We sell gadgets online under our own brand and want a small folding camera drone for beginners, flown from a phone and a hand transmitter. Most of our losses on such goods are parcels damaged on the way and returns after the first crash.

1. Volume: 100,000 a year.
2. Cost: at most 14 US dollars ex works, without transmitter and packaging.
3. Folded, with propellers on, it fits 180 × 115 × 65 mm, our standard mailer insert. It folds and opens by hand, without tools, and stays open in flight.
4. Mass ready to fly: at most 150 g.
5. Flight time: 10 minutes in a hover, in still air.
6. Live picture to the phone, and recording on a microSD card (11 × 15 × 1 mm) that the customer can reach from outside.
7. The customer can set the camera anywhere from level to straight down before take-off, and it stays there in flight.
8. Standing on a floor, only its feet touch. Everything else clears the floor by 3 mm or more at any camera angle.
9. The battery comes out without tools. It charges from a 5 V USB supply through the micro-USB lead we already pack. The craft must not be able to fly while it charges.
10. The battery must pass UN 38.3, so that we can ship it in the box.
11. It survives a 1 m drop onto a hard floor, folded or open, and still flies.
12. Customers replace a broken propeller themselves with, at most, a small screwdriver. A propeller must not fit a rotor that turns the other way.
13. Use: indoors and in calm, dry weather, 0 to 40 °C, charging included.

The maker is a consumer-goods factory with moulding, die casting, machining, pressing, wire forming, die cutting, printing and board assembly, and the usual suppliers of motors, cells, bearings and fasteners.

The designer's answer:

## What 150 g and ten minutes ask of a rotor

At the mass limit each of four rotors carries 37.5 g (0.37 N). Large, slow propellers need the least power. The rotor axes stand 149 mm apart across the craft and 135 mm along it, so a 127 mm propeller leaves 8 mm between discs. Its ideal hover power is T^1.5/√(2ρA) = 0.223/0.174 = 1.3 W. At a rotor efficiency of about 0.47, that is 2.7 W at the shaft.

An 8 × 20 mm brushed motor gives 1.1 mN·m at 35,000 rpm, or 4.0 W. Through 5.2:1 gears at 88% this becomes 5.0 mN·m at 6,730 rpm, or 3.5 W. I expect about 45 g of lift per rotor, 180 g in all: 1.2 times the weight at 150 g. That is thin, and a nearly flat cell gives less: thrust must be measured there.

## Choices that set the layout

| Question | Chosen | Alternative, and why it loses |
|---|---|---|
| Drive | Geared brushed motors | Direct drive needs a propeller of about 55 mm. Ideal power rises by 127/55 to 3.0 W a rotor, or over 6 W at the shaft; the motor gives 4. Brushless motors need four speed controllers, a heavy load on 14 dollars. |
| Motor position | Lying in the arm, with pinion and crown gear | The arm is 11.5 mm high. An upright 20 mm can hangs out below, where the leg folds. |
| Rear arm hinge | Level axis, 52° to the arm | With a vertical hinge the folded rotors lie 22 mm apart with 127 mm blades in one plane. Arms 8 mm lower part the blades, but the lower blade meets the front rotor's sleeve. |
| Camera | Tilted by hand, held by friction | A motor drive adds cost and mass for a need that a finger meets. |

## Folding to the mailer

The front arms swing back 90° about vertical posts, with their propellers on top. The rear arms make half a turn about the skewed axis and lie along the flanks upside down, with their propellers underneath.

Folded length is 165 mm, from the lens to the rear propellers' tips. Width is 100 mm, at the front propellers' tips: the rotor lies 35 mm from the middle and the tip 15.2 mm beyond it. Height is 53 mm, from the belly's feet to the front hubs.

## Keeping the arms open

| Axis | Load | What holds it |
|---|---|---|
| Front arm | Rotor reaction, 5 mN·m | The reaction presses the arm onto its stop; a steel leaf on a lobe of the root adds about 36 mN·m |
| Rear arm | Own weight, at most 13 g × 30 mm = 3.8 mN·m | Flat leaf on a cam, which lets go at about 47 mN·m |
| Rear arm, lift | 0.44 N × 30 mm = 13 mN·m | A lug of the canopy, tied down by a 12 mm screw |
| Camera | At most 3 g × 11 mm = 0.3 mN·m | Two O-rings squeezed by 22% |
| Leg | Craft's weight | The foot stands outboard of the pivot, so weight presses the leg onto its stop |

The detent figures are estimates for greased leaves and need testing. Both leaves are hard 301 strip. They lean on posts at their ends without being clamped. On the lobe the rear one sees 17 N × 18 mm / 4 / 0.06 mm³ = 1,275 MPa. Full-hard 301 yields at about 965 MPa, so it needs a harder spring temper.

## Rotor drive

A 10-tooth acetal pinion drives a 52-tooth nylon crown gear, module 0.3. Tooth force is 1.1 mN·m / 1.5 mm = 0.7 N, and 2 N at stall. The 2 mm steel shaft runs in two 2 × 5 × 2.5 mm ball bearings, 12.7 mm apart. It is weakest where it steps down to 1.8 mm, 12.5 mm below the propeller's middle, with a section modulus of 0.57 mm³. Soft 304 wire yields at about 250 MPa and would bend there under 0.57 × 250/12.5 = 11 N sideways on the hub. The shaft is therefore hardened 420 stainless, which yields at about 1,300 MPa and takes about 59 N.

The mesh depends on the motor's height against the crown gear. One mould core therefore forms both the motor's cradles and the upper bearing's seat, and a rubber pad on the cover pushes the motor up into them.

The propeller sits on a sleeve pressed on the shaft. Sleeves for one direction have two flats and for the other four, so neither propeller goes on the wrong rotor. One screw holds each, threaded in the hand that drag tightens.

## Battery and current

Full thrust draws 4 × 1.7 = 6.8 A. At an estimated 137 g, hover takes 6.8 × (137/180)^1.5 = 4.5 A, plus about 0.4 A for video and electronics: 18 W. Ten minutes use 0.82 Ah, so I take one 1,100 mAh pouch of 8 × 30 × 50 mm.

The cell lies in a closed, cemented case with a cut-off and a 10 A fuse. The controller limits the motors to 8 A, which makes 8.4 A with the electronics, and the supply plug carries 9 A. Two gold-plated bronze leaves touch the pack's pads.

The pack slides in at the tail and is held by a latch tongue on its lid. Its charging socket opens through the lid and can be reached only with the pack out, so the craft cannot fly while it charges.

## Pieces, materials, processes

At 100,000 a year moulds pay for themselves quickly, and ABS at 0.9 to 1.15 mm suits both price and mass. Tall ribs taper by about half a degree or more. To save moulds, both front arm covers are one part, and so are both camera cheeks. The arms are handed and need four.

| Pieces | Material | Process |
|---|---|---|
| Hull, canopy, belly, arms, covers, legs, sleeves, battery case, camera shells, cheeks, lens bezel, grille, trim, button | ABS | Injection moulding |
| Propellers | PP, which bends in a strike | Injection moulding |
| Pinions; crown gears | Acetal; PA6 | Injection moulding |
| Nose lenses; lens window | PC; acrylic | Injection moulding, polished |
| Rotor shafts | Stainless 420 | Headed from wire, knurled, hardened |
| Detent leaves; battery contacts | 301 spring steel; phosphor bronze | Stamped |
| Motor pads; foam pads | Rubber; foam | Die cut |
| Nine circuit boards | FR4 | Etched and assembled |

Motors, bearings, cell, lens module, O-rings, plugs, switch, wire sleeves, spring washers and 42 screws are bought.

## Wires through moving joints

Each arm carries four wires: two for the motor and two for its light. In front they pass behind the pivot post; at the rear they run along the hinge axis, so folding twists them instead of pulling. A shrunk sleeve takes the pull, and a slack loop ends in a plug on the flight board. The camera's ribbon has a loop for the 90° tilt.

## Assembly and service

1. Build each arm upside down: upper bearing, shaft with gear, motor with pinion, then the cover with its bearing, light, pad and leg. Press on the sleeve.
2. Screw contacts, video board and flight board into the hull. Add grille, nose lights and greased leaves.
3. Drop in the arms and plug them in. Snap the camera under the hull.
4. Press the power button on its switch. Close the canopy with eight screws from below and the belly with four.
5. Slide in the battery and screw on the propellers.

Customers need only the propeller screws. Arms can be changed after battery, belly and canopy come off.

## Check against the brief

| Need | Verdict |
|---|---|
| 1. 100,000 a year | Moulding met: one 2,000 h shift leaves 72 s a hull, and 1 mm ABS takes about 30 s. Assembly time to be worked out |
| 2. 14 dollars | Not costed; brushed motors, hand tilt and shared moulds serve it. Parts and labour must be priced before moulds are ordered |
| 3. Folded size; stays open | Size met: 165 × 100 × 53 mm in 180 × 115 × 65 mm. Should fold by hand, with about 1.6 N at a rear rotor. Detents to be tested |
| 4. 150 g | To be weighed; estimated at 137 g, over my own budget of 120 g |
| 5. 10 minutes | To be tested; needs about 74% of the charge |
| 6. Picture and card | Card slot met, in the right flank: 12.4 × 2 mm for 11 × 1 mm. The card's socket isn't in the model yet; video link and recording to be tested |
| 7. Camera angle | Range met, 0 to 90° between stops; hold to be tested |
| 8. Floor clearance | Met: 4.5 mm against 3 mm, under the lens rim at about 59° of tilt |
| 9. Battery and charging | Removal and no flight on charge met by the layout; charging to be tested |
| 10. UN 38.3 | To be tested |
| 11. 1 m drop | To be tested; even hardened, the rotor shaft is the part most at risk, and a fall sideways on a hub should bend it |
| 12. Propellers | Met: one screw each, and the wrong propeller's hole is 0.5 mm too narrow for the sleeve |
| 13. 0 to 40 °C | To be tested; on charge at 40 °C the slots should reach about 67 °C, and the cell has hardly any margin. Charging at 0 °C, the thermistor's lower limit, and the motors' heat in their ABS arms at 40 °C must be measured too |

Three weak spots stay open. The rotor shaft is thin, and a hard crash may still bend it, though hardened steel costs a little more than plain wire. Before release, craft with it must still fly after the 1 m drop. If a hub takes all 1.34 J of that sideways, 59 N needs about 23 mm of give: that calls for a thicker shaft or for rotor guards, which aren't in the model yet. Lift is only about 1.3 times the estimated weight; 17 g must come off to make it 1.5, or the motors must be stronger. The linear charger is cheap but hot, so it gives only 0.25 A. At 0.5 A, with a flat cell, I estimate 78 °C at the ABS slots in a 25 °C room, so about 93 °C at 40 °C, which is too near softening. At half the current the slots should warm by 53/2 = 27 K, to about 67 °C.

The cell may warm by only 5 K, because its thermistor stops the charge at 45 °C. With a flat cell the charger turns (5 − 3) V × 0.25 A = 0.5 W into heat. Over the pack's 0.01 m², at about 10 W/m²K, that is 5 K on average. The head, where the charger sits, takes most of it, so the cell should stay just below. That is a thin margin: before release, slots and cell must be measured on charge in a 40 °C room. If the cell reaches 45 °C, a switching charger must replace the linear one. A full charge takes more than four hours.

design.py (build123d, millimetres) builds the pieces and their assembly, and ends with product, the parts list, where each made piece names the folder of its shop programs. Its other words: bodies: what moves as one, the first standing still; joins: how the copies of a body hold; joints: a tree, each at 0 in the pose drawn; stops: copies that meet at the end of a range; couples: gears, screws, belts and cables; cables: drawn only; order: each copy with the way it comes from, and how far; show: about six seconds of the product at work; bends: pressed aside as the other moves; limbs: a latch, tab or flap that bends as part of its piece; yearly: how many are made in a year; spec: the ratings, loads, sizes and flows of such a product; drives: what moves each axis; tools: tool points with their payload; balances: it walks, flies, swims or balances. Part 1 of 3:

FILE: design.py
"""Folding camera quadcopter: four geared rotors on folding arms, a tilting nose camera, a slide-in battery."""

import functools
import math
from bisect import bisect
from itertools import accumulate

from build123d import *

# The nose points to -y and the craft's left side to +x. Handed pieces are drawn for the left side.

# ---------------------------------------------------------------- sizes: general
WALL, PLATE, RIB, DRAFT, PLAY = 0.9, 1.05, 1.3, 0.7, 0.2  # shell walls, flat plates, tall ribs at their root
TIGHT, SLIP = 0.03, 0.05  # interference of steel in plastic, always with a knurl or a shoulder; play of a cemented or staked seat
SCREW, PILOT, CLEAR, WELL, BOSS = 1.4, 1.1, 1.6, 3.0, 3.4  # thread-forming screws and their holes
BOARD = 0.8  # thickness of the circuit boards

# ---------------------------------------------------------------- sizes: axes
FRONT_ROTOR, FRONT_SWEEP, FRONT_PIVOT, FRONT_FOLD = (74.5, -68), -10.5, (22, -55), 90
REAR_ROTOR, REAR_SWEEP, REAR_REACH, REAR_FOLD = (74.5, 67), 14, 38, 180
SKEW = (90 + REAR_SWEEP) / 2  # rear hinge axis to its arm: half a turn lays the arm along the flank
LEG_PIVOT, LEG_FOLD = (5.8, 22.6), 90  # outboard of the rotor, above the floor
CAMERA_Y, CAMERA_Z, CAMERA_TILT = -70.5, 17.4, 90
BLADE_ANGLES = {"front left": 41, "front right": -49, "rear left": -41, "rear right": 42}

# ---------------------------------------------------------------- sizes: body
# Canopy sections: y, half width, crown, fullness
DOME = [(-83, 21, 43.4, 3.4), (-78, 22.9, 45.6, 3.4), (-72, 25.2, 47.8, 3.4), (-66, 26.9, 49.3, 3.5), (-60, 27, 50.4, 3.5),
        (-53, 26, 51.4, 3.6), (-44, 24.3, 52.3, 3.8), (-30, 22.8, 53, 4), (-15, 22.1, 53.3, 4.2), (0, 22, 53.3, 4.2),
        (18, 22, 52.8, 4.2), (38, 22, 51.8, 4.4), (61, 22, 49.2, 4.6)]
DOME_BASE, WAIST, CROWN, BROW = 34.5, 22, 0.96, 0.9  # and the thickness of the crown, and its round into the nose
CROWN_SWELL, SIDE_SWELL = [(-85, 1.1), (-72, 1.05), (-60, 1), (-52, 1), (-34, 1.16), (26, 1.16), (48, 1), (63, 1)], 1.15  # the brow, the flat top and the sides are so much thicker
NOSE_Y, NOSE_CORNER, NOSE_BOW, NOSE_LEAN = -80.6, -78.2, 2.6, 3
# Hull sections: z, how far the nose is set back, how far the front shoulders are tucked in
HULL = [(41, 0, 0), (34, 0.15, 0.1), (27, 1.3, 0.6), (20, 4.4, 1.8), (13, 10.2, 3.6)]
RIM_FRONT, RIM_SIDE, RIM_SCOOP, RIM_TAIL, SKIRT_SEAM = 37.7, 40.3, 38.3, 36.5, 35
RIM = [(-100, RIM_FRONT), (-52, RIM_FRONT), (-46, RIM_SIDE), (-2, RIM_SIDE), (6, RIM_SCOOP), (19, RIM_SCOOP), (22, RIM_TAIL), (100, RIM_TAIL)]
BELLY_SEAM = 22
CHIN = [(-100, 15), (-68.6, 15), (-65.2, 19.5), (-60, BELLY_SEAM), (100, BELLY_SEAM)]
FLOOR, HOOD, HOOD_END, FLANK = 24.6, 27, -65.6, 1.12  # and the thickness of the flanks
FLOOR_TOP = FLOOR + 1.15
NOTCH = [(-18, HOOD), (-21.3, 15), (-21.3, 5), (21.3, 5), (21.3, 15), (18, HOOD)]
PANEL, PANEL_DEPTH = (-8, 21), 0.4  # sunken panel of each flank
FLANK_END, TAIL_HALF, TAIL_Y = 37, 19.5, 76.6
FLANK_WINDOW = [(3.5, 31.3, 0.3), (11.5, 31.3, 0.3), (11.5, 33.2, 0.3), (8, 33.8, 0.5), (7.5, 36.8, 0.3), (4.8, 36.8, 0.5)]
FLANK_EYE = (12, 35.3, 5, 1.4)  # y, z, length, height
SPINE = [(20.2, PANEL[0]), (17, 30), (12.9, 57.6)]  # crease of the canopy's rear facets
SPINE_Z, SPINE_LEAN = 49, 8
DECK = [(19, 17.3), (24.4, 17.5), (30.6, 37, 12), (28.4, 60), (27.6, 75.5, 5), (13, 77.1, 30)]  # tail deck under the trim
DECK_TOP, DECK_Y, DECK_ACROSS, DECK_ALONG, TRIM = 47.8, 38, 67, 300, 1.05  # crown, its place, its two radii, trim thickness
TRIM_EDGE = [(21.4, 5.5, 0.3), (30.8, 37, 12), (28.6, 60), (27.8, 75.7, 5), (13, 77.3, 30)]
TRIM_INNER = [(12, 59.7), (20.3, 64.3, 0.8), (22, 46, 1), (17.9, 32.5, 2)]
TRIM_PEGS, PEG, PEG_LONG, PEG_HEAD = [(25.6, 39), (9, 70)], 1.6, 2.2, (2.8, 0.6)
LUG = [(26, 45.5), (35, 47.2, 2), (45.6, 58, 2), (36.3, 68.8, 3), (26, 76)]  # stop over the rear arm
LUG_RECESS, LUG_TOP = [(31, 49.3, 0.5), (34.5, 49.8, 0.5), (42, 58, 0.6), (31, 62, 0.5)], (41, 39.4)
BUTTON_Y, BUTTON = 18, (7.6, 10)
GRILLE = [(0, 33.5, 60), (15, 33.8, 10), (22.6, 36.7, 1.6), (19.8, 41.1, 3), (9, 42.6, 40), (0, 42.8, 60)]  # half outline: x, z, radius
LATTICE, LATTICE_HALF, GRILLE_RIM, GRILLE_BACK, GRILLE_TIP = (5.4, 2.9), 15.8, 1, 1.6, 21.8
BAR = (0.55, 1.15)  # the lattice's bars widen from face to back
EYE_X, EYE_Z, EYE, EYE_PIPE = 18.7, 37.8, 2.6, (3.4, 1.5, 3.7)  # nose lenses; their collar, its length, the whole length
EYE_SOCKET = [(17, 35.7, 1.5), (22.2, 37.2, 0.6), (19.2, 40.2, 1.6), (17, 39.8, 1.2)]
# Belly and battery sections: y, bottom, fullness, lean of the side
BELLY = [(-71, 13.6, 6, 9), (-62, 11.8, 6, 9), (-52, 11.3, 6, 7), (-42, 11, 6, 4), (-34, 9.6, 6, 2), (-22, 7, 6, 2), (0, 6.5, 6, 2),
         (22, 6.5, 6, 2), (FLANK_END, 7.3, 6, 2)]
BELLY_FRONT, FOOT, FOOT_Z = -61, (19, -35), 5
VENT, VENTS, OUTER_VENTS = 3.1, [-8.6, -4.3, 0, 4.3, 8.6], (12.9, 17.2)
PACK_HEAD = [(38.3, 21.8, 7.4, 6), (48, 21.8, 7.8, 6), (58, 21.8, 8.4, 6), (67, 21.7, 9.3, 6), (73, 21.5, 10.6, 5.5), (77, 21, 12.6, 5)]  # y, half width, bottom, fullness

# ---------------------------------------------------------------- sizes: inside the body
POST, POST_TOP = 5.0, RIM_FRONT + 2.2  # the front pivots' posts rise into sockets of the canopy
CANOPY_SCREWS = [(16, -11), (17.5, 55)]  # and one through each front pivot
CORNER_SCREW, CORNER_LONG, CORNER_SEAM, LOBE = (10.3, 5.35), 12, 31, 7.4  # ties down the rear arm's stop lug with 4 mm of full thread: along and across the hinge
BELLY_SCREWS = [(11, -51), (19, 31)]
BELLY_SEAT, CHEEK_KEY = BELLY_SEAM - PLATE, (1.2, 3.2)  # the cheeks' keys lie between two walls, behind the belly's front
HOOK, HOOK_BARB, HOOK_SEAT = (CHEEK_KEY[0] + 0.25, CHEEK_KEY[1] - 0.15), 0.4, CAMERA_Z + 1.75  # the hull's hooks snap into the cheeks: span behind the belly's front, reach, top
RIBBON = (12.5, 0.3)  # stiffened end of a 24-way flat ribbon at 0.5 mm pitch
FLIGHT_EDGE, FLIGHT_Y, FLIGHT_Z, FLIGHT_HOLES = [(12.6, -25, 1), (12.6, -21, 1), (17, -21, 1), (17, 23, 1)], 13, 34, (14, 18)  # half outline, with a tongue for the body's plugs
# Plugs, from the flight board's middle, and their sizes: across the ways, along them, high
PLUGS, SUPPLY_AT, LINK_AT, NOSE_AT = (14.1, 8.6), (0, -21.6), (-8, -21.6), (7.6, -21.6)
ARM_PLUG, SUPPLY_PLUG, LINK_PLUG, NOSE_PLUG = (5.2, 11.4, 8), (3.4, 6.4, 9), (2.9, 6, 6.3), (2.9, 5, 6.3)
ARM_PITCH, SUPPLY_PITCH, SIGNAL_PITCH = 2, 3, 1
SWITCH, SWITCH_STEM, SWITCH_TRAVEL, SWITCH_PRESS = (4.5, 3.2, 7), 2.5, 0.7, 0.2  # side, body, whole height; the button rests pressed in, which takes up the shells' scatter
SWITCH_H, BUTTON_TRAVEL, BUTTON_GRIP = SWITCH[2] - SWITCH_PRESS, SWITCH_TRAVEL - SWITCH_PRESS, (2.46, 2.5)  # the button's bore on the switch's stem, and its depth
BAROMETER, FOAM, FOAM_RING = (-7, 18), (9.6, 2), (3.5, 1.2)  # its place; the foam's diameter and thickness; the bore and thickness of the ring under that
# Wire holes, from each board's middle
AERIAL_HOLE, VIDEO_LINK_HOLES, LIGHT_HOLES, POD_LIGHT_HOLES = (9, 20.4), [(-11, 12), (-9, 12), (-7, 12), (-5, 12)], [(-2, 1.6), (0, 1.6), (2, 1.6)], [(-2.7, -1), (-2.7, 1)]
CELL_HOLES, CHARGE_HOLES, CHARGER_HOLES = [(1.9, 0), (-1.9, 0)], [(12.1, -3), (-12.1, -3)], [(7.6, 4.2), (7.6, 2.2), (7.6, 0.2), (7.6, -1.8)]
VIDEO_SIZE, VIDEO_Y, VIDEO_Z, VIDEO_HOLES, WIFI_SOCKET = (38, 28), -28, 31, (16, -11), (5.3, 10.7)
CARD_EDGE, CARD_SLOT, CARD_SCOOP = -20.4, (-25.6, 32.6, 12.4, 2), (8, 5)  # the board's edge under the card; y, z, length and height of the slot for a microSD card, 11 x 1; room for a fingernail
LIGHT_SIZE, LIGHT_Y, GRILLE_TAB = (42, 7.4), -73.4, (9, 13, 32.3, 34.5)
# Detents, greased (friction 0.2). The front leaf presses with 5.5 N at home and 14 N on the lobe: it pulls the arm onto its stop from 10 degrees, holds it there with 36 mN m, and lets go at 80.
# The rear leaf presses with 5 N on a flat and 17 N on the lobe: it pulls home from 24 degrees, and lets go at 47 mN m. Dry (0.3), they pull home from 9 and 15 degrees.
LEAF, LEAF_SPAN, LEAF_Z, REAR_LEAF, REAR_LEAF_SPAN, LEAF_PRELOAD = (21.8, 8, 0.25), 20, 34.6, (19.6, 9, 0.2), 18, 0.55
NIB, NIB_SLOPE, NIB_BEND, NIB_HOME = 1.3, 50, 1, 6.65  # the front leaf's nib: height, slope, inner bend radius; its tip from the pivot when the arm is home
PACK_FRONT, PACK_HALF, PACK_BOTTOM, PACK_TOP, LID = -11, 16.25, 12.6, 24.4, 0.92
PACK_RIM, PACK_FLOOR = PACK_TOP - LID, PACK_BOTTOM + WALL
PACK_CORNER, PACK_CHAMFER, RAIL_X, RAIL_RAMP = 5, 1.4, 10.75, (5, 1.5)  # lead-ins of the pack's nose; the belly's rails, and the length and fall of their ramps
CELL, CELL_Y = (30, 50, 8), 20.5
PACK_BOARD, SOLDER_ROOM, CELL_PAD = (28, 8.4), 1.35, (14, 22, 3)  # the pad is squeezed by a third
CHARGER, CHARGER_AT, USB_AT, USB_WAY, CHARGE_LAMP = (24, 11.5), (13.3, 59.2), -1.5, (8.4, 3.4), (-7.8, 3.8)  # charge board and its place; the micro-USB socket's place on it, and its opening
HEAD_VENTS, LID_VENTS = [(49, 59.5), (61.5, 72)], [-17.2, -12.9, -8.6]  # behind the cell's rear wall; the lid's lie away from the charge board
FOAM_CORNER, LEAF_CORNER = 1, 0.4
LATCH_ROOT, LATCH_BARB, LATCH_HALF, LATCH_THICK, LATCH_LIFT, LATCH_ANGLE = 55, 73, 4.5, 2, 1.1, 5
PACK_OVER = 0.4  # the pack goes in so far past its latch, and the contacts push it back
CONTACT_X, CONTACT_WIDE, CONTACT_THICK, CONTACT_SCREW, CONTACT_SEAT = 7, 4.4, 0.3, -19, 27.2
CONTACT_LEAN, CONTACT_BEND, CONTACT_TAIL, CONTACT_TIP = 32, 0.6, 6, 2  # slope from plumb, inner bend radius, foot behind the screw, turned-back tip
CONTACT_Z, CONTACT_PRESS, CONTACT_FREE = 18.6, 0.35, 3.5  # the knee is bent 3.5 degrees less than it sits: 0.9 mm and 1.8 N in all
CONTACT_HOLES = [(CONTACT_SCREW, CLEAR), (CONTACT_SCREW - CONTACT_TAIL + 1.8, 1.4)]  # screw and lead: y, diameter
PACK_BOARD_Y, PACK_BOARD_Z = PACK_FRONT + WALL + SOLDER_ROOM, PACK_FLOOR + PACK_BOARD[1] / 2 + 0.6

# ---------------------------------------------------------------- sizes: arms, in a frame on the rotor axis with +x outboard
ARM_BOTTOM, ARM_TOP, ARM_HALF, ARM_WALL = 26, 37.5, 6, 1
ARM_MID = (ARM_BOTTOM + ARM_TOP) / 2
POD, POD_TOP, SHOULDER, SHOULDER_HALF = 10.25, 38, 13.4, 7.35
SLOT_FIRST, SLOT_PITCH, SLOT = 16.3, 6.2, (2.7, 7.2)
GUARD_SLOT, GUARD_TONGUE = (4.2, 29.2, 34), (2, 31.2)  # half width, bottom, top; half width, bottom
ROOT_FLAT, ROOT_HOOK = 6.35, [(10.6, 0.8), (8.9, 5.4, 0.8)]  # front root: detent flats and hook, from the pivot
RAMP = [(-2, 6.3), (6, 6.95), (13, 7.45)]  # each flank of the front root's lobe: angle from the nib, radius
KNUCKLE, KNUCKLE_END, KNUCKLE_GROOVE = 5.6, 8, (1, 2.2, 0.3)  # the groove's span along the hinge, and its depth
JOURNAL, STUB, JOURNAL_END, CAM_FLAT, CAM_SPAN = 3.3, 2.55, 23, 4.3, (18, 20.6)
CAM_LOBE = [(CAM_FLAT - 0.07, 3.7, 0.8), (0, 6.8, 5.2)]  # half outline under the hinge's axis
SADDLES = [(KNUCKLE_END + PLAY, RIB, JOURNAL), (CAM_SPAN[0] - 0.15 - RIB, RIB, JOURNAL), (CAM_SPAN[1] + 0.15, 2.2, STUB)]  # place, width, radius
HINGE_WALL = SADDLES[0][0]
COVER, COVER_BOTTOM, COVER_DISC, COVER_END = 1, 24.8, 9.5, -45  # the cover's thickness
SHOULDER_SCREW, ROOT_SCREWS, ROOT_SEAT = (-10.9, 5.6), {"front": (-40, 0), "rear": (-33.4, 2.1)}, 27.3
COVER_VENTS, MOTOR_PAD, MOTOR_PAD_X = {"front": [-20.2, -23.3, -32.6, -35.7], "rear": [-20.2, -23.3]}, (4, 4.6, 1), -16.7  # under the motor
WIRE_GAP, WIRE_SLEEVE = 4.6, (3.2, 2.4, 3)  # the wires' way behind a front pivot; the sleeve's outside, bore and length
EARS, EAR_HALF = (-12.9, -6), 6.35  # pocket in the shoulder for the cover's ears
CAP_STEPS = [(8.25, 39.2), (7.65, 40.3), (7, 42)]  # radius, top
LEG_HALF, FOOT_HALF, LEG_THICK, LEG_LIP = 6.6, 5.4, 1.1, 0.5
LEG_LUG, LEG_CHEEK, LEG_BOSS, LEG_SCREW, LEG_BORE = 1.0, 2.1, 4.6, 7, 1.5  # from the leg's middle: the lug's faces, the cheeks' outsides, the screw's boss
LEG_WASHER = (1.5, 3, 0.25, 0.35)  # bore, outside, thickness and height as fitted, of 0.65: it keeps the cheeks on the lug with about 40 N
POD_LIGHT, POD_LIGHT_X = (8, 5), 5.0

# ---------------------------------------------------------------- sizes: rotor drive
MOTOR, MOTOR_FACE, MOTOR_SHAFT, CRADLES = (8, 20), -9.8, (1, 3.4), (-13.6, -25.6)
MODULE, PINION_TEETH, CROWN_TEETH, SHIFT, BACKLASH = 0.3, 10, 52, 0.3, 0.05
MESH_PLAY, PINION_BORE = 0.04, 0.99  # the crown stands off, so that it still meshes if it lies 0.1 high or low; the bore goes on the motor's knurl
PINION_SPAN, PINION_CAP, CROWN_FACE, GEAR_WEB, GEAR_HUB = (-9.2, -6.6), (2.3, 1.2), (7.5, 8.6), 1.0, 3.8
BEARING, BEARING_LOW, BEARING_HIGH = (2, 5, 2.5), 25.8, 38.5  # MR52
SHAFT, SHAFT_TIP, SHAFT_SPAN, SHAFT_STEP = 2, 1.8, (25.6, 47.8), 42.2
KNURLS = [(30, 37), (43, 47.2)]  # under the crown gear and under the sleeve
RATIO = CROWN_TEETH / PINION_TEETH

# ---------------------------------------------------------------- sizes: propeller
PROPELLER, HUB, HUB_BOTTOM, HUB_TOP, HUB_EYES = 127, (15, 9.4), 52, 57.5, 4.9
HUB_DISH, HUB_WALL = (12.6, 5.6, 0.4), 1.1  # sunken oval in the hub's top; the hub is cored from below
SLEEVE, SLEEVE_BOTTOM, SLEEVE_NECK = 5.6, 42.3, (5, 1)
SPIGOT, SPIGOT_TOP, PROP_SCREW, PROP_SEAT = 4.4, 54.2, (1.7, 5), 55.5
KEYS = {"A": (5, 3.2), "B": (3.8, 3.8)}  # two flats or four: neither propeller goes on the other's sleeve
# Blade sections: radius, leading edge y, trailing edge y, their heights, thickness
BLADE = [(3.6, 3.2, -3.2, 56.2, 53.2, 1.7), (9, 4.9, -5.4, 56.4, 52.2, 1.35), (14.5, 6.2, -8.4, 56.6, 50.8, 1.1), (20, 6.6, -9.7, 56.7, 50.3, 1),
         (28, 6.4, -8.6, 56.8, 51.1, 0.95), (38, 5.8, -6.2, 56.8, 52.9, 0.9), (48, 5.1, -4.8, 56.7, 54.1, 0.9), (57, 4.4, -4.1, 56.5, 54.8, 0.9),
         (61, 3.7, -4, 56.4, 55, 0.9), (PROPELLER / 2 - 0.1, 1.4, -3.7, 56, 55.1, 0.9)]
BLADE_EDGE, CAMBER = 0.7, 0.03  # edges as thick as the melt needs

# ---------------------------------------------------------------- sizes: camera, in a frame on its tilt axis
BARREL, BULGE, BARREL_HALF, CHEEK_OUT = 7.2, 8.7, 12.5, 18
LENS_BOSS, LENS_BLEND, LENS_FACE, BEZEL, WINDOW = 7.25, 2, -11.2, 5.75, 4.5
TRUNNION, TRUNNION_END, O_RING, SQUEEZE = 2, 16.6, (4, 1.2), 0.22
CAMERA_SCREW, TILT_LUG, TILT_ARC, NECK_HALF = 8, (4.2, 5.9, 1.9), 30, 3  # the lug's inner and outer radius, height and angle


# ================================================================ shapes that several pieces share
def lean(height, angle=DRAFT):
    return abs(height) * math.tan(math.radians(angle))


def turn(point, angle, origin=(0, 0)):
    """A plan point turned about zero and moved to origin; a corner radius stays."""
    c, s = math.cos(math.radians(angle)), math.sin(math.radians(angle))
    return (origin[0] + point[0] * c - point[1] * s, origin[1] + point[0] * s + point[1] * c, *point[2:])


def pairs(points):
    return [(side * p[0], *p[1:]) for p in points for side in (1, -1)]


def whole(half):
    """A symmetric outline from its left half."""
    return [*half, *[(-p[0], *p[1:]) for p in reversed(half) if p[0]]]


def both(*shapes):
    return [s for shape in shapes for s in (shape, shape.mirror(Plane.YZ))]


def box(x0, x1, y0, y1, radius=None):
    return [(x, y, radius) if radius else (x, y) for x, y in ((x0, y0), (x1, y0), (x1, y1), (x0, y1))]


def shrunk(points, inset):
    """The corners of an outline moved in by inset, each with its two headings and its turn."""
    spots, count = [Vector(p[0], p[1]) for p in points], len(points)
    hand = math.copysign(1, sum(spots[k - 1].cross(spots[k]).Z for k in range(count)))
    for k, spot in enumerate(spots):
        a, b = (spot - spots[k - 1]).normalized(), (spots[(k + 1) % count] - spot).normalized()
        inward = Vector(-a.Y - b.Y, a.X + b.X) * (hand / (1 + a.dot(b)))
        yield spot + inward * inset, a, b, hand * math.atan2(a.cross(b).Z, a.dot(b))


def outline(points, inset=0.0):
    """A closed wire through corners (x, y) or (x, y, radius), moved in by inset."""
    arcs, ends = [], []
    for point, (spot, a, b, bend) in zip(points, shrunk(points, inset)):
        if len(point) < 3 or abs(bend) < 1e-4:
            ends.append((spot, spot))
            arcs.append([])
            continue
        reach = max(point[2] - inset * math.copysign(1, bend), 0.15) * math.tan(abs(bend) / 2)
        ends.append((spot - a * reach, spot + b * reach))
        arcs.append([Edge.make_tangent_arc(ends[-1][0], a, ends[-1][1])])
    return Wire([e for k in range(len(points)) for e in (*arcs[k], Edge.make_line(ends[k][1], ends[(k + 1) % len(points)][0]))])


def stack(points, *levels, on=Plane.XY):
    """A solid through one outline at levels (height, inset): drafts and chamfers."""
    return Solid.make_loft([on.offset(z) * outline(points, inset) for z, inset in levels], ruled=True)


def rib(points, root, tip, draft=DRAFT, on=Plane.XY):
    return stack(points, (root, 0), (tip, lean(tip - root, draft)), on=on)


def slab(points, start, end, on=Plane.XY):
    return Solid.extrude(on.offset(start) * Face(outline(points)), on.z_dir * (end - start))


def from_side(points, x0=-60, x1=60):
    return slab(points, x0, x1, Plane.YZ)


def from_front(points, y0, y1):
    return slab(points, -y0, -y1, Plane.XZ)


def post(at, d, root, tip, draft=DRAFT, on=Plane.XY):
    """A round boss or hole, d across at its root."""
    base = Plane(on.from_local_coords((at[0], at[1], root)), x_dir=on.x_dir, z_dir=on.z_dir * math.copysign(1, tip - root))
    if not draft:
        return Solid.make_cylinder(d / 2, abs(tip - root), base)
    return Solid.make_cone(d / 2, d / 2 - lean(tip - root, draft), abs(tip - root), base)


def turned(profile, on=Plane.XY):
    """A profile (radius, height[, corner radius]) revolved about the plane's normal."""
    return on * Solid.revolve(Plane.XZ * Face(outline(profile)), 360, Axis.Z)


def pilot(at, mouth, bottom, d=PILOT, on=Plane.XY):
    """A screw's pilot hole with its lead-in."""
    way, taper = math.copysign(1, bottom - mouth), lean(bottom - mouth, 0.8) / 2
    profile = [(0, mouth), (d / 2 + 0.2, mouth), (d / 2 + taper, mouth + 0.3 * way), (d / 2 - taper, bottom), (0, bottom)]
    return turned(profile, Plane(on.from_local_coords((at[0], at[1], 0)), x_dir=on.x_dir, z_dir=on.z_dir))


def well(at, mouth, seat, out, d=WELL, clear=CLEAR, on=Plane.XY):
    """A screw's counterbore and its clearance hole."""
    profile = [(0, mouth), (d / 2 + lean(seat - mouth, 0.55), mouth), (d / 2, seat), (clear / 2, seat), (clear / 2, out), (0, out)]
    return turned(profile, Plane(on.from_local_coords((at[0], at[1], 0)), x_dir=on.x_dir, z_dir=on.z_dir))


def below(line, lift=0.0):
    """All that lies under a line (y, z) across the body."""
    return from_side([(line[0][0], -20), *[(y, z + lift) for y, z in line], (line[-1][0], -20)])


def between(rows, at):
    """The row at a place along the first column, on curves that never overshoot."""
    rates = [[(v - u) / (b[0] - a[0]) for u, v in zip(a, b)] for a, b in zip(rows, rows[1:])]
    slopes = [rates[0], *([2 * p * q / (p + q) if p * q > 0 else 0 for p, q in zip(a, b)] for a, b in zip(rates, rates[1:])), rates[-1]]
    k = min(max(bisect([r[0] for r in rows], at) - 1, 0), len(rows) - 2)
    h = rows[k + 1][0] - rows[k][0]
    t = (at - rows[k][0]) / h
    return [(1 + 2 * t) * (1 - t) ** 2 * a + t * (1 - t) ** 2 * h * p + t * t * (3 - 2 * t) * b + t * t * (t - 1) * h * q
            for a, b, p, q in zip(rows[k], rows[k + 1], slopes[k], slopes[k + 1])]


def spread(start, end, count):
    return [start + (end - start) * k / (count - 1) for k in range(count)]


def arch(y, half, base, crown, fullness, draft=1.5):
    """Half a rounded section across the body, closed along its base."""
    high, steps = crown - base, 16
    angles = spread(0, math.pi, 801)
    rises = [0, *(math.sin(t) ** (2 / fullness) for t in angles[1:-1]), 0]
    fine = [Vector((half - lean(high, draft) * r) * math.copysign(abs(math.cos(t)) ** (2 / fullness), math.cos(t)), y, base + high * r) for t, r in zip(angles, rises)]
    run = [0, *accumulate((b - a).length for a, b in zip(fine, fine[1:]))]
    spots = [(bisect(run, s) - 1, s) for s in spread(0, run[-1], steps + 1)[1:-1]]
    points = [fine[0], *(fine[i] + (fine[i + 1] - fine[i]) * ((s - run[i]) / (run[i + 1] - run[i])) for i, s in spots), fine[-1]]
    ways = [Vector(-lean(high, draft), 0, way * high).normalized() * (run[-1] / steps) for way in (1, -1)]
    return Wire([Edge.make_spline(points, ways, parameters=list(range(steps + 1)), scale=False), Edge.make_line(fine[-1], fine[0])])


def fuller(fullness, inset):
    """An inner section is fuller than the outer one, so that the wall stays even round the shoulders."""
    return fullness + inset * fullness ** 3 / 450


def half_width(y):
    return between(DOME, y)[1]


def tuck(y, z):
    """How far the hull's side lies inside the canopy's edge."""
    fade = min(max((-30 - y) / 30, 0), 1)
    return between(HULL[::-1], z)[2] * fade * fade * (3 - 2 * fade) + lean(HULL[0][0] - z, 1)


NOSE_RADIUS = (half_width(NOSE_CORNER) ** 2 + NOSE_BOW ** 2) / (2 * NOSE_BOW)
REAR_HINGE = turn((-REAR_REACH, 0), REAR_SWEEP, REAR_ROTOR)
ROOT = turn((FRONT_PIVOT[0] - FRONT_ROTOR[0], FRONT_PIVOT[1] - FRONT_ROTOR[1]), -FRONT_SWEEP)  # the front pivot in its arm's frame


def at_hinge(points):
    """Points (inboard along the rear hinge's axis, across it to the rear) in the body's plan."""
    return [turn((-p[0], *p[1:]), REAR_SWEEP - SKEW, REAR_HINGE) for p in points]


def at_knuckle(points):
    """The same points in the rear arm's frame."""
    return [turn((-p[0], *p[1:]), -SKEW, (-REAR_REACH, 0)) for p in points]


def at_pivot(points, fold=0):
    """Points along and across a front arm, from its pivot, in the body's plan."""
    return [turn(p, FRONT_SWEEP + fold, FRONT_PIVOT) for p in points]


HINGE_PLANE = Plane((*REAR_HINGE, ARM_MID), x_dir=(*turn((0, 1), REAR_SWEEP - SKEW), 0), z_dir=(*turn((-1, 0), REAR_SWEEP - SKEW), 0))
KNUCKLE_PLANE = Plane((-REAR_REACH, 0, ARM_MID), x_dir=(*turn((0, 1), -SKEW), 0), z_dir=(*turn((-1, 0), -SKEW), 0))
TAIL = [(WAIST, FLANK_END), (TAIL_HALF, FLANK_END + 0.5), (TAIL_HALF, at_hinge([(HINGE_WALL, 0)])[0][1] - (at_hinge([(HINGE_WALL, 0)])[0][0] - TAIL_HALF) / math.tan(math.radians(SKEW - REAR_SWEEP))),
        *at_hinge([(HINGE_WALL, LOBE), (21, 6.9)]), (13, TAIL_Y)]


def hull_section(z, inset):
    """The hull's outline at one height: bowed nose, flowing shoulders, flat flanks, hinge lobes."""
    corner = NOSE_CORNER + between(HULL[::-1], z)[1] + inset * (1 + (HULL[0][0] - z) / 70)
    shoulder = [(half_width(y) - tuck(y, z) - inset * math.hypot(1, half_width(y + 0.5) - half_width(y - 0.5), tuck(y, z) / 4), y) for y in spread(corner, PANEL[0] - 6, 15)]
    flank = [(WAIST, PANEL[0] - 3), (WAIST, PANEL[0]), (WAIST - PANEL_DEPTH, PANEL[0] + 0.5), (WAIST - PANEL_DEPTH, PANEL[1] - 0.5), (WAIST, PANEL[1]), *TAIL]
    rear = [(spot.X, spot.Y) for spot, *_ in shrunk(whole(flank), inset + lean(HULL[0][0] - z, 1))][1:len(flank)]
    edges = []
    for side in (1, -1):
        edges.append(Edge.make_spline([(side * x, y, z) for x, y in (*shoulder, rear[0])], parameters=[(y - corner) / (rear[0][1] - corner) for _, y in (*shoulder, rear[0])]))
        edges += [Edge.make_line((side * a[0], a[1], z), (side * b[0], b[1], z)) for a, b in zip(rear, rear[1:])]
    nose = Edge.make_three_point_arc((-shoulder[0][0], corner, z), (0, corner - NOSE_BOW * (1 - (HULL[0][0] - z) / 50), z), (*shoulder[0], z))
    return Wire([nose, *edges[:len(edges) // 2], Edge.make_line((*rear[-1], z), (-rear[-1][0], rear[-1][1], z)), *edges[:len(edges) // 2 - 1:-1]])


@functools.cache
def hull_skin(inset=0.0):
    return Solid.make_loft([hull_section(row[0], inset) for row in HULL])


@functools.cache
def dome(inset=0.0):
    """The canopy's crown."""
    rows = [(*between(DOME, y), between(CROWN_SWELL, y)[1]) for y in spread(DOME[0][0] - inset, DOME[-1][0] + inset, 25)]
    return Solid.make_loft([arch(y, half - inset * SIDE_SWELL, DOME_BASE - inset, crown - inset * swell, fuller(n, 2 * inset * swell ** 3)) for y, half, crown, n, swell in rows])


@functools.cache
def behind_nose(inset=0.0):
    """All that lies behind the bowed face of the nose, which leans back above the seam."""
    levels = [(NOSE_RADIUS - inset - (z - RIM_FRONT) * lean(1, NOSE_LEAN), z) for z in (15, 60)]
    return Pos(0, NOSE_Y + NOSE_RADIUS) * turned([(0, 15), *levels, (0, 60)])


def deck_height(x, y):
    return DECK_TOP - x * x / (2 * DECK_ACROSS) - (y - DECK_Y) ** 2 / (2 * DECK_ALONG)


@functools.cache
def under_deck(depth=0.0):
    """All that lies under the tail deck's crown, lowered by depth."""
    sections, half = [], 45
    for y in spread(DECK_Y - 54, DECK_Y + 54, 5):
        edge, top = deck_height(half, y) - depth, deck_height(0, y) - depth
        crown = Edge.make_bezier((-half, y, edge), (0, y, 2 * top - edge), (half, y, edge))
        sections.append(Wire([crown, *Wire.make_polygon([(half, y, edge), (half, y, 15), (-half, y, 15), (-half, y, edge)], close=False).edges()]))
    return Solid.make_loft(sections)


def spine(inset=0.0):
    """What the rear facets leave of the crown."""
    plan = whole([(45, -95), (45, PANEL[0]), *SPINE])
    return stack(plan, *[(z, inset + (z - SPINE_Z) * lean(1, SPINE_LEAN)) for z in (30, 58)])


def grille_outline():
    return whole(GRILLE)


def oval(size, y=0.0):
    return box(-size[0] / 2, size[0] / 2, y - size[1] / 2, y + size[1] / 2, min(size) / 2 - 0.1)


POCKET_EDGE = at_pivot([(4, -ARM_HALF - ROOT[1]), (40, -ARM_HALF - ROOT[1])])  # the open front arm's stop
FOLDED_EDGE = at_pivot([(40, ARM_HALF - ROOT[1]), (11.6, ARM_HALF - ROOT[1])], FRONT_FOLD)  # the folded one's
POCKET = [(14.5, POCKET_EDGE[0][1] + 0.6), *at_pivot([(0, -ARM_HALF - ROOT[1] - 0.3)]), *POCKET_EDGE, (60, -20), *FOLDED_EDGE, (14.5, -44)]
JAMB = [(22.6, -64), (22.6, -66.6), (23.4, -70), (27, -70), (27, -64)]  # behind the open front arm's stop
LEAF_PLACES = [Pos(FRONT_PIVOT[0] - NIB_HOME - NIB + LEAF_PRELOAD, FRONT_PIVOT[1], LEAF_Z),
               Pos(*at_hinge([(sum(CAM_SPAN) / 2, LEAF_PRELOAD - CAM_FLAT)])[0], ARM_MID) * Rot(0, 0, 90 + REAR_SWEEP - SKEW)]
LEAF_SEATS = list(zip(LEAF_PLACES, (LEAF, REAR_LEAF), (LEAF_SPAN, REAR_LEAF_SPAN)))
CORNER_SCREWS = pairs(at_hinge([CORNER_SCREW]))
FLIGHT_SCREWS = [(x, FLIGHT_Y + y) for x, y in pairs([FLIGHT_HOLES, (FLIGHT_HOLES[0], -FLIGHT_HOLES[1])])]
VIDEO_SCREWS = [(x, VIDEO_Y + y) for x, y in pairs([VIDEO_HOLES])]


# ================================================================ body
def corner_skirts():
    """The canopy comes down lower round the two corners of the nose, and steps in beside the grille's tips."""
    outer, inner = at_pivot([(along, -ARM_HALF - ROOT[1] - 0.02) for along in (15, 2)])
    return both(slab([(inner[0], -85), (outer[0], -85), outer, inner], SKIRT_SEAM, 45), slab(box(GRILLE_TIP, inner[0] + 1, -85, NOSE_CORNER + 4), SKIRT_SEAM + 1.4, 45))


@functools.cache
def under_rim():
    return below(RIM).cut(*corner_skirts())


def flank_windows(side):
    """The openings of one flank, drawn out through the wall."""
    y, z, long, high = FLANK_EYE
    shapes = [FLANK_WINDOW, box(y - long / 2, y + long / 2, z - high / 2, z + high / 2, high / 2 - 0.05)]
    if side < 0:
        y, z, long, high = CARD_SLOT
        half = [(long / 2, high / 2, 0.4), (CARD_SCOOP[0] / 2 + 0.6, high / 2, 0.6), (CARD_SCOOP[0] / 2 - 0.9, CARD_SCOOP[1] / 2, 2)]
        shapes.append([(y + along, z + way * up, r) for way in (1, -1) for along, up, r in whole(half)[::way]])  # card slot with its scoop
    return [from_side(shape, side * 20, side * 70) for shape in shapes]


def leaf_seat(place, size, span, braced):
    """Two posts that back a detent leaf at its ends, each with a ledge and an end stop; one leans on a wall, the other on a gusset."""
    root, top = FLOOR_TOP - 0.3 - place.position.Z, size[1] / 2
    back, end, solids = -size[2], size[0] / 2 + 0.1, []
    for way in (1, -1):
        hook = [(back, span / 2), (back, end), (0.35, end), (0.35, end + 1.2), (back - 1.2, end + 1.2), (back - 1.2, span / 2)]
        solids.append(stack([(x, way * y) for x, y in hook], (root, -lean(root, 0.55)), (top + 0.3, lean(top + 0.3, 0.55))))
        solids.append(rib(box(back - 0.6, 0.25, way * (span / 2 + 0.2), way * (end + 0.5)), root, -top - 0.1))
    slope = from_front([(back, root), (back, top), (back - 1.4, top), (back - 5.4, root + 3), (back - 5.4, root)], -20, 20)
    solids.append(rib(box(back - 5.2, back - 0.6, braced * (span / 2 + 0.3), braced * (span / 2 + 0.3 + RIB)), root, top, 0.55) & slope)
    return [place * s for s in solids]


def front_leaf_lips():
    """A lip inside each post keeps the leaf upright until the arm is on, and a tie takes the nib's thrust forward to the light board's post."""
    root, end = FLOOR_TOP - 0.3 - LEAF_Z, LEAF_SPAN / 2
    lips = [rib(box(0.1, 1.3, way * (end - 2.3), way * (end - 1.1)), root, 0, 0.55) for way in (1, -1)]
    webs = [rib(box(-0.8, 0.9, way * (end - 1.9), way * (end + 0.6)), root, -LEAF[1] / 2 - 0.3) for way in (1, -1)]
    tie = rib(box(-0.7, 0.5, -end - 1.6, LIGHT_Y + 2 - FRONT_PIVOT[1]), HOOD + 0.7 - LEAF_Z, 0, 0.55)
    return [LEAF_PLACES[0] * s for s in (*lips, *webs, tie)]


def arm_pockets():
    return both(stack(POCKET, (FLOOR_TOP, lean(ARM_MID - FLOOR_TOP)), (43, -lean(43 - ARM_MID))))


def corner_notches():
    """Where the canopy's corners come down to their screws."""
    return both(rib(at_hinge(box(HINGE_WALL - 1, CORNER_SCREW[0] + 2.2, JOURNAL - 0.3, LOBE + 1)), 42, CORNER_SEAM))


def grille_opening():
    return from_front(grille_outline(), -100, NOSE_CORNER + 1.2)


def saddle_slots():
    """The ways down into the rear hinges' saddles, for journal and stub."""
    plane = Plane(HINGE_PLANE.origin, x_dir=-HINGE_PLANE.x_dir, z_dir=HINGE_PLANE.z_dir)
    way, cam = math.copysign(1, plane.y_dir.Z), sum(CAM_SPAN) / 2
    return both(*[slab([(-r - 0.15, way * 8), (-r + 0.06, -way * r, r - 0.12), (r - 0.06, -way * r, r - 0.12), (r + 0.15, way * 8)], start, end, plane)
                  for r, start, end in ((JOURNAL + PLAY / 2, KNUCKLE_END - 1, cam - 0.5), (STUB + PLAY / 2, cam + 0.5, JOURNAL_END + 0.3))])


def floor_openings():
    """Contact windows, latch window and vents. Two strips are left, under which the pack slides."""
    strip = PACK_HALF - 2.6
    spans = [(11.8, -48, -27.5), (strip, -2, 27.8), (strip, 34.2, 65), (8, -58, -50), (3.2, -25.5, -4), (11.2, 26, 32.2)]  # half width, front, rear
    vents = [box(-half, half, y0, y1, 1.1) for half, y0, y1 in spans]
    key = CONTACT_WIDE / 2 + 0.15  # each window keeps its contact from turning on its screw
    contacts = [box(x - key, x + key, PACK_BOARD_Y - 6.85, PACK_BOARD_Y - 2.45, 0.3) for x in (CONTACT_X, -CONTACT_X)]
    sides = [(11, 16, -25.5, -15), (13.5, 19.6, -36, -27.5), (17.8, 19.8, -25.5, -19), (4.8, 11.2, -9.6, -3.6), (17.9, 20, -7, 27.5), (9.5, 12.8, -62.5, -54), (12, 20.5, 59.3, 65)]
    vents += [box(side * x0, side * x1, y0, y1, 0.9) for x0, x1, y0, y1 in sides for side in (1, -1)]
    return [box(-LATCH_HALF, LATCH_HALF, LATCH_BARB - 4.4, LATCH_BARB, 0.3), *contacts, *vents]


def ribbon_way():
    """Through hood and floor, as far forward as the tilt carries the ribbon."""
    half = RIBBON[0] / 2 + 0.55
    return slab(box(-half, half, CAMERA_Y - 5, HOOD_END + 5.6, 0.5), FLOOR - 0.1, HOOD + PLATE + 0.1)


def camera_hooks():
    """Two hooks under the floor, which hold the camera by its cheeks until the belly is on."""
    face, tip = CHEEK_OUT + 0.05, CHEEK_OUT - 0.1 - HOOK_BARB
    hook = [(face, FLOOR + 0.3), (face + 1.15, FLOOR + 0.3), (face + 1.05, HOOK_SEAT - 1.8), (face + 0.15, HOOK_SEAT - 1.8), (tip, HOOK_SEAT - 0.4), (tip, HOOK_SEAT), (face, HOOK_SEAT)]
    return both(from_front(hook, -70, -50) & rib(box(10, 30, BELLY_FRONT + HOOK[0], BELLY_FRONT + HOOK[1]), FLOOR + 0.3, 15, 0.55))


def hook_windows():
    """Through these the mould reaches the barbs."""
    return both(rib(box(CHEEK_OUT - 1.3, CHEEK_OUT + 0.11, BELLY_FRONT + HOOK[0] - 0.1, BELLY_FRONT + HOOK[1] + 0.1), FLOOR_TOP + 0.1, HOOK_SEAT, 0.55))


def make_hull():
    """Mid shell: carries hinges, boards and battery."""
    root = FLOOR_TOP - 0.3
    with BuildPart() as hull:
        add(hull_skin())
        add(under_rim(), mode=Mode.INTERSECT)
        add(below(CHIN), mode=Mode.SUBTRACT)
        # Room above the floor, open at the chin, less the camera's hood and the walls of the arm pockets
        kept = [slab(box(-40, 40, HOOD_END, 90), 5, FLOOR_TOP), slab(box(-NOTCH[-1][0], NOTCH[-1][0], -90, HOOD_END + PLATE), 5, HOOD + PLATE)]
        recess = [(14.5, -44.2), FOLDED_EDGE[1], FOLDED_EDGE[0], (FOLDED_EDGE[0][0] - 1.35, FOLDED_EDGE[0][1] + 0.25), (FOLDED_EDGE[1][0] - 1.15, FOLDED_EDGE[1][1] + 1.2), (14.2, -42.7)]
        add(hull_skin(FLANK).cut(*kept, *both(rib(recess, root, 42, 0.55))), mode=Mode.SUBTRACT)
        add(from_front(NOTCH, -90, HOOD_END), mode=Mode.SUBTRACT)
        # Room under the floor; the battery's head closes up to the floor at the tail
        skirt = Solid.make_loft([Pos(0, 0, z - 19) * hull_section(19, FLANK + 0.1 + lean(z - 19)) for z in (14, FLOOR)], ruled=True)
        add(skirt & slab(box(-40, 40, HOOD_END - 0.5, FLANK_END - 3), 5, 30), mode=Mode.SUBTRACT)
        add(rib(box(-20.4, 20.4, FLANK_END - 5, FLANK_END + 2), 20, FLOOR), mode=Mode.SUBTRACT)
        add(slab(box(-40, 40, FLANK_END + 0.6, 90), 5, FLOOR), mode=Mode.SUBTRACT)
        # Front arm pockets and posts; a jamb backs each open stop, and a sill ties it to the post
        add(both((rib(JAMB, 16, ARM_MID + 1.5, 0.55) & hull_skin(WALL / 2)).cut(below(CHIN, 0.3))))
        add(both(rib(box(FRONT_PIVOT[0] - 0.6, 24.2, HOOD_END + 0.05, FRONT_PIVOT[1] - 2.4), FLOOR + 0.3, BELLY_SEAM + 0.1)))
        add(both(rib(box(LEAF_PLACES[0].position.X - 0.8, JAMB[0][0] + 0.6, HOOD_END + 0.05, HOOD_END + 2), root, LEAF_Z - LEAF[1] / 2 - 0.5, 0.55)))  # ties the leaf's post to the jamb
        add(arm_pockets(), mode=Mode.SUBTRACT)
        for at in pairs([FRONT_PIVOT]):
            foot, tip = (POST + 0.3) / 2, (POST + 0.3) / 2 - lean(POST_TOP - root)
            add(Pos(*at) * turned([(0, root), (foot, root), (tip, POST_TOP - 0.3), (tip - 0.3, POST_TOP), (0, POST_TOP)]))
            for d, reach, start, end in ((POST + 2.6, 2.95, root, ARM_BOTTOM - 0.1), (POST + 1, 2.3, FLOOR + 0.3, BELLY_SEAM + 0.2)):
                add(post(at, d, start, end) & slab(box(-FRONT_PIVOT[0] - reach, FRONT_PIVOT[0] + reach, -70, -40), 20, 30))
        # Rear hinge saddles: the leaf holds the journal against their rear horns, and their front horns keep the leaf upright
        lip = LEAF_PRELOAD - CAM_FLAT + 0.1
        for (t, wide, r), horn in zip(SADDLES[1:], (ARM_MID - JOURNAL + 0.8, ARM_MID + 1)):
            saddle = rib(at_hinge(box(t, t + wide, lip, 6.6)), root, RIM_TAIL - 1.5, 0.55).cut(slab(at_hinge(box(t - 1, t + 3, -4, 0)), horn, 40))
            add(both(saddle & hull_skin(WALL / 2)))
        add(both(rib(at_hinge(box(HINGE_WALL + 0.6, CORNER_SCREW[0] + 2, JOURNAL, LOBE - 0.7)), root, CORNER_SEAM, 0.55),
                 rib(at_hinge(box(HINGE_WALL + 0.7, HINGE_WALL + 2.4, -2.6, JOURNAL + 0.5)), root, ARM_MID - 2, 0.55)))
        outboard = slab(at_hinge(box(0, HINGE_WALL + 0.7, -10, 10)), 20, 40)
        hood = slab(box(-40, 40, -90, HOOD_END + 0.5), 20, HOOD + 0.7)
        add(both(*[solid.cut(outboard, hood) for seat, braced in zip(LEAF_SEATS, (-1, 1)) for solid in leaf_seat(*seat, braced)], *front_leaf_lips()))
        add([*saddle_slots(), *corner_notches()], mode=Mode.SUBTRACT)
        # The pack's side rails, flared at the mouth
        side = PACK_HALF + PLAY
        rail = [(side, PACK_FRONT + 3), (side + 1.25, PACK_FRONT + 3), (side + 1.25, FLANK_END - 6.4), (side + 3.6, FLANK_END - 0.3), (side + 2.3, FLANK_END - 0.1), (side, FLANK_END - 6.2)]
        add(both(rib(rail, FLOOR + 0.3, BELLY_SEAM + 0.1)))
        # Posts and bosses
        add([post(at, POST + 0.3, root, RIM_TAIL) for at in pairs(CANOPY_SCREWS)])
        add([post(at, BOSS + 0.3, root, FLIGHT_Z, 1) for at in FLIGHT_SCREWS])
        add([post(at, BOSS + 0.2, root, VIDEO_Z, 1) for at in VIDEO_SCREWS])
        add(both(rib(box(17, 17 + RIB, VIDEO_Y + 11, VIDEO_Y + 12.8), root, VIDEO_Z)))
        add([post(at, BOSS, root, CONTACT_SEAT, 1.5) for at in pairs([(CONTACT_X, CONTACT_SCREW)])])
        add([post(at, BOSS, FLOOR + 0.3, FLOOR - 2.6, 1.5) for at in pairs([(CONTACT_X, CONTACT_SCREW)])])
        add([post(at, BOSS, FLOOR + 0.3, BELLY_SEAM, 1.5) for at in pairs(BELLY_SCREWS)])
        add([post(at, BOSS, root, FLOOR_TOP + 2, 1.5) for at in pairs(BELLY_SCREWS)])
        # Ribs that shut the cheeks' slots in the belly, the camera's hooks, and posts for the grille and the nose light board
        add(both(*[rib(box(BARREL_HALF + 0.4, CHEEK_OUT - 1.6, y, y + 1.2), FLOOR + 0.3, CAMERA_Z + NECK_HALF) for y in (BELLY_FRONT - 0.1, BELLY_FRONT + CHEEK_KEY[1])]))
        add(hook_windows(), mode=Mode.SUBTRACT)
        add(camera_hooks())
        face = LIGHT_Y - BOARD
        add(both(rib(box(11.4, 11.4 + RIB, face - 2.5, face - 0.05), HOOD + 0.7, EYE_Z - 1.2, 0.55), rib(box(14.4, 14.4 + RIB, LIGHT_Y + 0.05, LIGHT_Y + 2.6), HOOD + 0.7, EYE_Z + 2, 0.55),
                 rib(box(8, 8 + RIB, face - 1, LIGHT_Y + 1), HOOD + 0.7, EYE_Z - LIGHT_SIZE[1] / 2 - 0.05)))
        # Holes
        add([well(at, 20, POST_TOP - 1.2, 42) for at in pairs([FRONT_PIVOT])], mode=Mode.SUBTRACT)
        add([post(at, CLEAR + 0.15, FLOOR, CORNER_SEAM, 0.55) for at in CORNER_SCREWS], mode=Mode.SUBTRACT)
        add([well(at, FLOOR, RIM_TAIL - 1.2, 42) for at in pairs(CANOPY_SCREWS)], mode=Mode.SUBTRACT)
        add([pilot(at, FLIGHT_Z, FLIGHT_Z - 4.2) for at in FLIGHT_SCREWS] + [pilot(at, VIDEO_Z, VIDEO_Z - 4.2) for at in VIDEO_SCREWS], mode=Mode.SUBTRACT)
        add([pilot(at, CONTACT_SEAT, CONTACT_SEAT - 4.3) for at in pairs([(CONTACT_X, CONTACT_SCREW)])], mode=Mode.SUBTRACT)
        add([pilot(at, BELLY_SEAM, BELLY_SEAT + 5.6) for at in pairs(BELLY_SCREWS)], mode=Mode.SUBTRACT)
        add([ribbon_way(), *[slab(shape, FLOOR - 0.1, FLOOR_TOP + 0.1) for shape in floor_openings()]], mode=Mode.SUBTRACT)
        add([*flank_windows(1), *flank_windows(-1), grille_opening()], mode=Mode.SUBTRACT)
    return hull.part


def deck_windows():
    """Openings in the tail deck that the trim covers."""
    shapes = [[(22.8, 22, 0.4), (23.9, 22, 0.4), (27.4, 35.5, 0.6), (22.8, 35.5, 0.6)], [(23.2, 42.5, 0.6), (27.7, 42.5, 0.6), (26.6, 54.5, 0.3), (23.2, 50.5, 0.6)]]
    return [*both(*[slab(shape, RIM_TAIL, 46) for shape in shapes]), slab(whole([(12, 61.5, 1), (17.5, 65, 0.6), (15, 69.5, 0.6), (11, 66.8), (6, 67.5), (6, 74.5, 1)]), RIM_TAIL, 48)]

def make_canopy():
    """Top shell: crown, rear facets, tail deck and the two stop lugs."""
    ledge = below(RIM, PLATE) & slab(box(-40, 40, PANEL[0] - 8, DECK[0][1] + 1), 30, 50)
    deck_room = [(WAIST - 1.2, DECK[0][1] + 1.2), (WAIST - 1.2, FLANK_END - 0.8), (TAIL_HALF - 1.2, FLANK_END - 0.4), (TAIL_HALF - 1.2, 48.4), (27.2, 59.8), (26.6, 74.3, 3.8), (13, 75.9, 30)]
    wing_room = [(WAIST - 0.05, 18.6), (23.75, 18.6), (29.55, 37, 11), (27.6, 58.1, 0.4), (TAIL_HALF - 0.05, 47.9), (TAIL_HALF - 0.05, FLANK_END + 0.8), (WAIST - 0.05, FLANK_END + 0.4)]
    seat = TRIM + PLAY / 2  # the trim rests on its four bosses
    with BuildPart() as canopy:
        add(dome() & behind_nose())
        fillet([edge for edge in canopy.faces().filter_by(GeomType.CONE).edges() if edge.center().Z > RIM_FRONT], BROW)
        add(spine().fuse(ledge), mode=Mode.INTERSECT)
        add(rib(whole(DECK), RIM_TAIL - 1, 50, 1) & under_deck(seat))
        # Stop lugs, each with its triangular recess
        slope = from_front([(20, 30), (50, 30), (50, LUG_TOP[1] - 0.5), (30, LUG_TOP[0] - 1), (20, LUG_TOP[0] - 1)], 40, 80)
        lug = (rib(LUG, ARM_TOP, 42, 6) & slope).cut(stack(LUG_RECESS, (ARM_TOP + PLATE, 0.3), (42, -0.4)))
        lid = rib(at_hinge([(HINGE_WALL, -4), (HINGE_WALL, LOBE - 0.15), (19.5, 6.7), (19.5, -4)]), RIM_TAIL - 1, ARM_TOP + 0.3)
        add(both(lug.cut(stack(whole(TRIM_EDGE), (34, -0.05), (50, -0.25)).cut(under_deck(seat + 0.05))), lid))
        # Rooms
        add((dome(CROWN) & spine(CROWN)) & behind_nose(CROWN), mode=Mode.SUBTRACT)
        add(rib(whole(deck_room), RIM_TAIL - 2, 50, 1) & under_deck(seat + CROWN + 0.04), mode=Mode.SUBTRACT)
        add(both(rib(wing_room, RIM_TAIL - 2, 46) & under_deck(seat + CROWN + 0.08)), mode=Mode.SUBTRACT)
        add(both(slab(at_hinge(box(HINGE_WALL + 1.1, 21, -4.6, 5.7)), 30, ARM_TOP)), mode=Mode.SUBTRACT)
        add(under_rim(), mode=Mode.SUBTRACT)
        # Bosses, tongues over the rear hinges, stops over the leaves, arms and light board
        inside = [post(at, BOSS + 0.2, 53, RIM_TAIL) for at in pairs(CANOPY_SCREWS)] + [post(at, BOSS + 0.3, 53, POST_TOP) for at in pairs([FRONT_PIVOT])]
        inside += both(*[rib(at_hinge(box(t, t + RIB, 0.4 - r, r - 0.4 if t > HINGE_WALL else 4)), 45 if t > HINGE_WALL else ARM_TOP + 0.3, ARM_MID + r + PLAY / 2, 0.55) for t, _, r in SADDLES])
        inside += both(*[place * rib(box(-0.9, 0.6, y - 0.75, y + 0.75), 51 - place.position.Z, size[1] / 2 + 0.45, 0.55) for place, size, span in LEAF_SEATS for y in (-span / 2 - 0.3, span / 2 + 0.3)])
        socket = post(FRONT_PIVOT, POST + SLIP, RIM_FRONT, POST_TOP)  # four jaws hold the top of each front post
        inside += both(*[(Pos(*FRONT_PIVOT) * rib(jaws, 53, RIM_FRONT, 0.55)).cut(socket) for jaws in (box(-0.75, 0.75, -5, 4.4), box(-4.2, 6, -0.75, 0.75))])
        inside += both(rib(JAMB, 53, SKIRT_SEAM, 0.55).cut(slab(POCKET, 30, RIM_FRONT)), rib([(21.2, -58.6), (22.9, -65), (24.5, -65), (22.8, -58.6)], 53, RIM_FRONT, 0.55))
        inside += both(rib(box(11.3, 12.7, LIGHT_Y - 2.2, LIGHT_Y + 1.4), 53, EYE_Z + LIGHT_SIZE[1] / 2 + 0.1, 0.55))
        room = (dome(WALL / 2) & spine(WALL / 2)).fuse(rib(whole([(x - 0.5, *rest) for x, *rest in DECK]), 30, 50, 0) & under_deck(TRIM + WALL / 2), slab(at_hinge(box(HINGE_WALL, 21, -4, 6)), 33, ARM_TOP + 0.3),
                                                       slab(at_hinge(box(HINGE_WALL, 21, -4, 6)), 33, ARM_TOP + 0.3).mirror(Plane.YZ))
        add([solid & room for solid in inside])
        add(both(rib(at_hinge(box(HINGE_WALL + 0.02, CORNER_SCREW[0] + 1.9, JOURNAL + 0.25, LOBE - 0.25)), ARM_TOP + 0.3, CORNER_SEAM, 0.55)))
        gusset = [(HINGE_WALL + 1, ARM_TOP + 0.3), (3.4, ARM_TOP + 0.3), (3.4, ARM_TOP), (HINGE_WALL, CORNER_SEAM), (HINGE_WALL + 1, CORNER_SEAM)]
        add(both(rib(at_hinge(box(3, HINGE_WALL + 0.8, KNUCKLE + 0.1, LOBE - 0.35)), ARM_TOP + 0.3, CORNER_SEAM - 1, 0.55)
                 & slab(gusset, -10, 10, Plane((*REAR_HINGE, 0), x_dir=HINGE_PLANE.z_dir, z_dir=HINGE_PLANE.x_dir))))
        add(both(rib(box(19.8, 21.3, 9.8, 11.2), RIM_SCOOP + 0.5, 44) & under_deck(TRIM)))  # a rest under each tip of the trim
        add([post(at, PEG + 2.4, 50, deck_height(*at) - TRIM - PEG_LONG) & under_deck(TRIM) for at in pairs(TRIM_PEGS)])
        # Holes
        add([pilot(at, RIM_TAIL, RIM_TAIL + 4.6) for at in pairs(CANOPY_SCREWS)] + [pilot(at, POST_TOP, POST_TOP + 4.6) for at in pairs([FRONT_PIVOT])], mode=Mode.SUBTRACT)
        add([pilot(at, CORNER_SEAM, FLOOR + CORNER_LONG + 0.8) for at in CORNER_SCREWS], mode=Mode.SUBTRACT)
        add([post(at, PEG + 2 * SLIP, RIM_TAIL, 50, 0) for at in pairs(TRIM_PEGS)], mode=Mode.SUBTRACT)
        add([slab(oval(BUTTON, BUTTON_Y), 48, 58), grille_opening(), *deck_windows()], mode=Mode.SUBTRACT)
    return canopy.part


def make_tail_trim(head=PEG_HEAD):
    """Glossy U round the canopy's spine; its pegs are melted to heads under the tail deck."""
    plan = [*whole(TRIM_EDGE), *pairs(TRIM_INNER[::-1])[1::2], *TRIM_INNER]
    with BuildPart() as trim:
        add(slab(plan, 34, 50))
        add(under_deck(), mode=Mode.INTERSECT)
        add(under_deck(TRIM), mode=Mode.SUBTRACT)
        for at in pairs(TRIM_PEGS):  # pegs
            under = deck_height(*at) - TRIM - PEG_LONG
            add([post(at, PEG, deck_height(*at) - 0.7, under, 0), post(at, head[0], under, under - head[1], 0)])
    return trim.part


def make_power_button():
    """Flush cap, a flange under the canopy and a hollow stem that is pressed on the switch's."""
    crown, seat = between(DOME, BUTTON_Y)[2], FLIGHT_Z + BOARD + SWITCH_H
    bore, grip = BUTTON_GRIP
    with BuildPart() as button:
        add(stack(oval(BUTTON, BUTTON_Y), (crown - 2, PLAY), (crown - 0.4, PLAY + 0.03), (crown + 0.4, PLAY + 0.6)) & dome())
        add(slab(oval((BUTTON[0] + 1.6, BUTTON[1] + 1.6), BUTTON_Y), crown - 2.4, crown) & dome(CROWN))
        stem = [(0.95, seat), (bore / 2, seat), (bore / 2, seat - grip + 0.3), (bore / 2 + 0.2, seat - grip), (2.1, seat - grip), (2.25, crown - 2.4), (2.25, crown - 1), (0.8, crown - 1)]
        add(Pos(0, BUTTON_Y) * turned(stem))
        add(post((0, BUTTON_Y), 1.9, seat, crown - 1.1), mode=Mode.SUBTRACT)
    return button.part
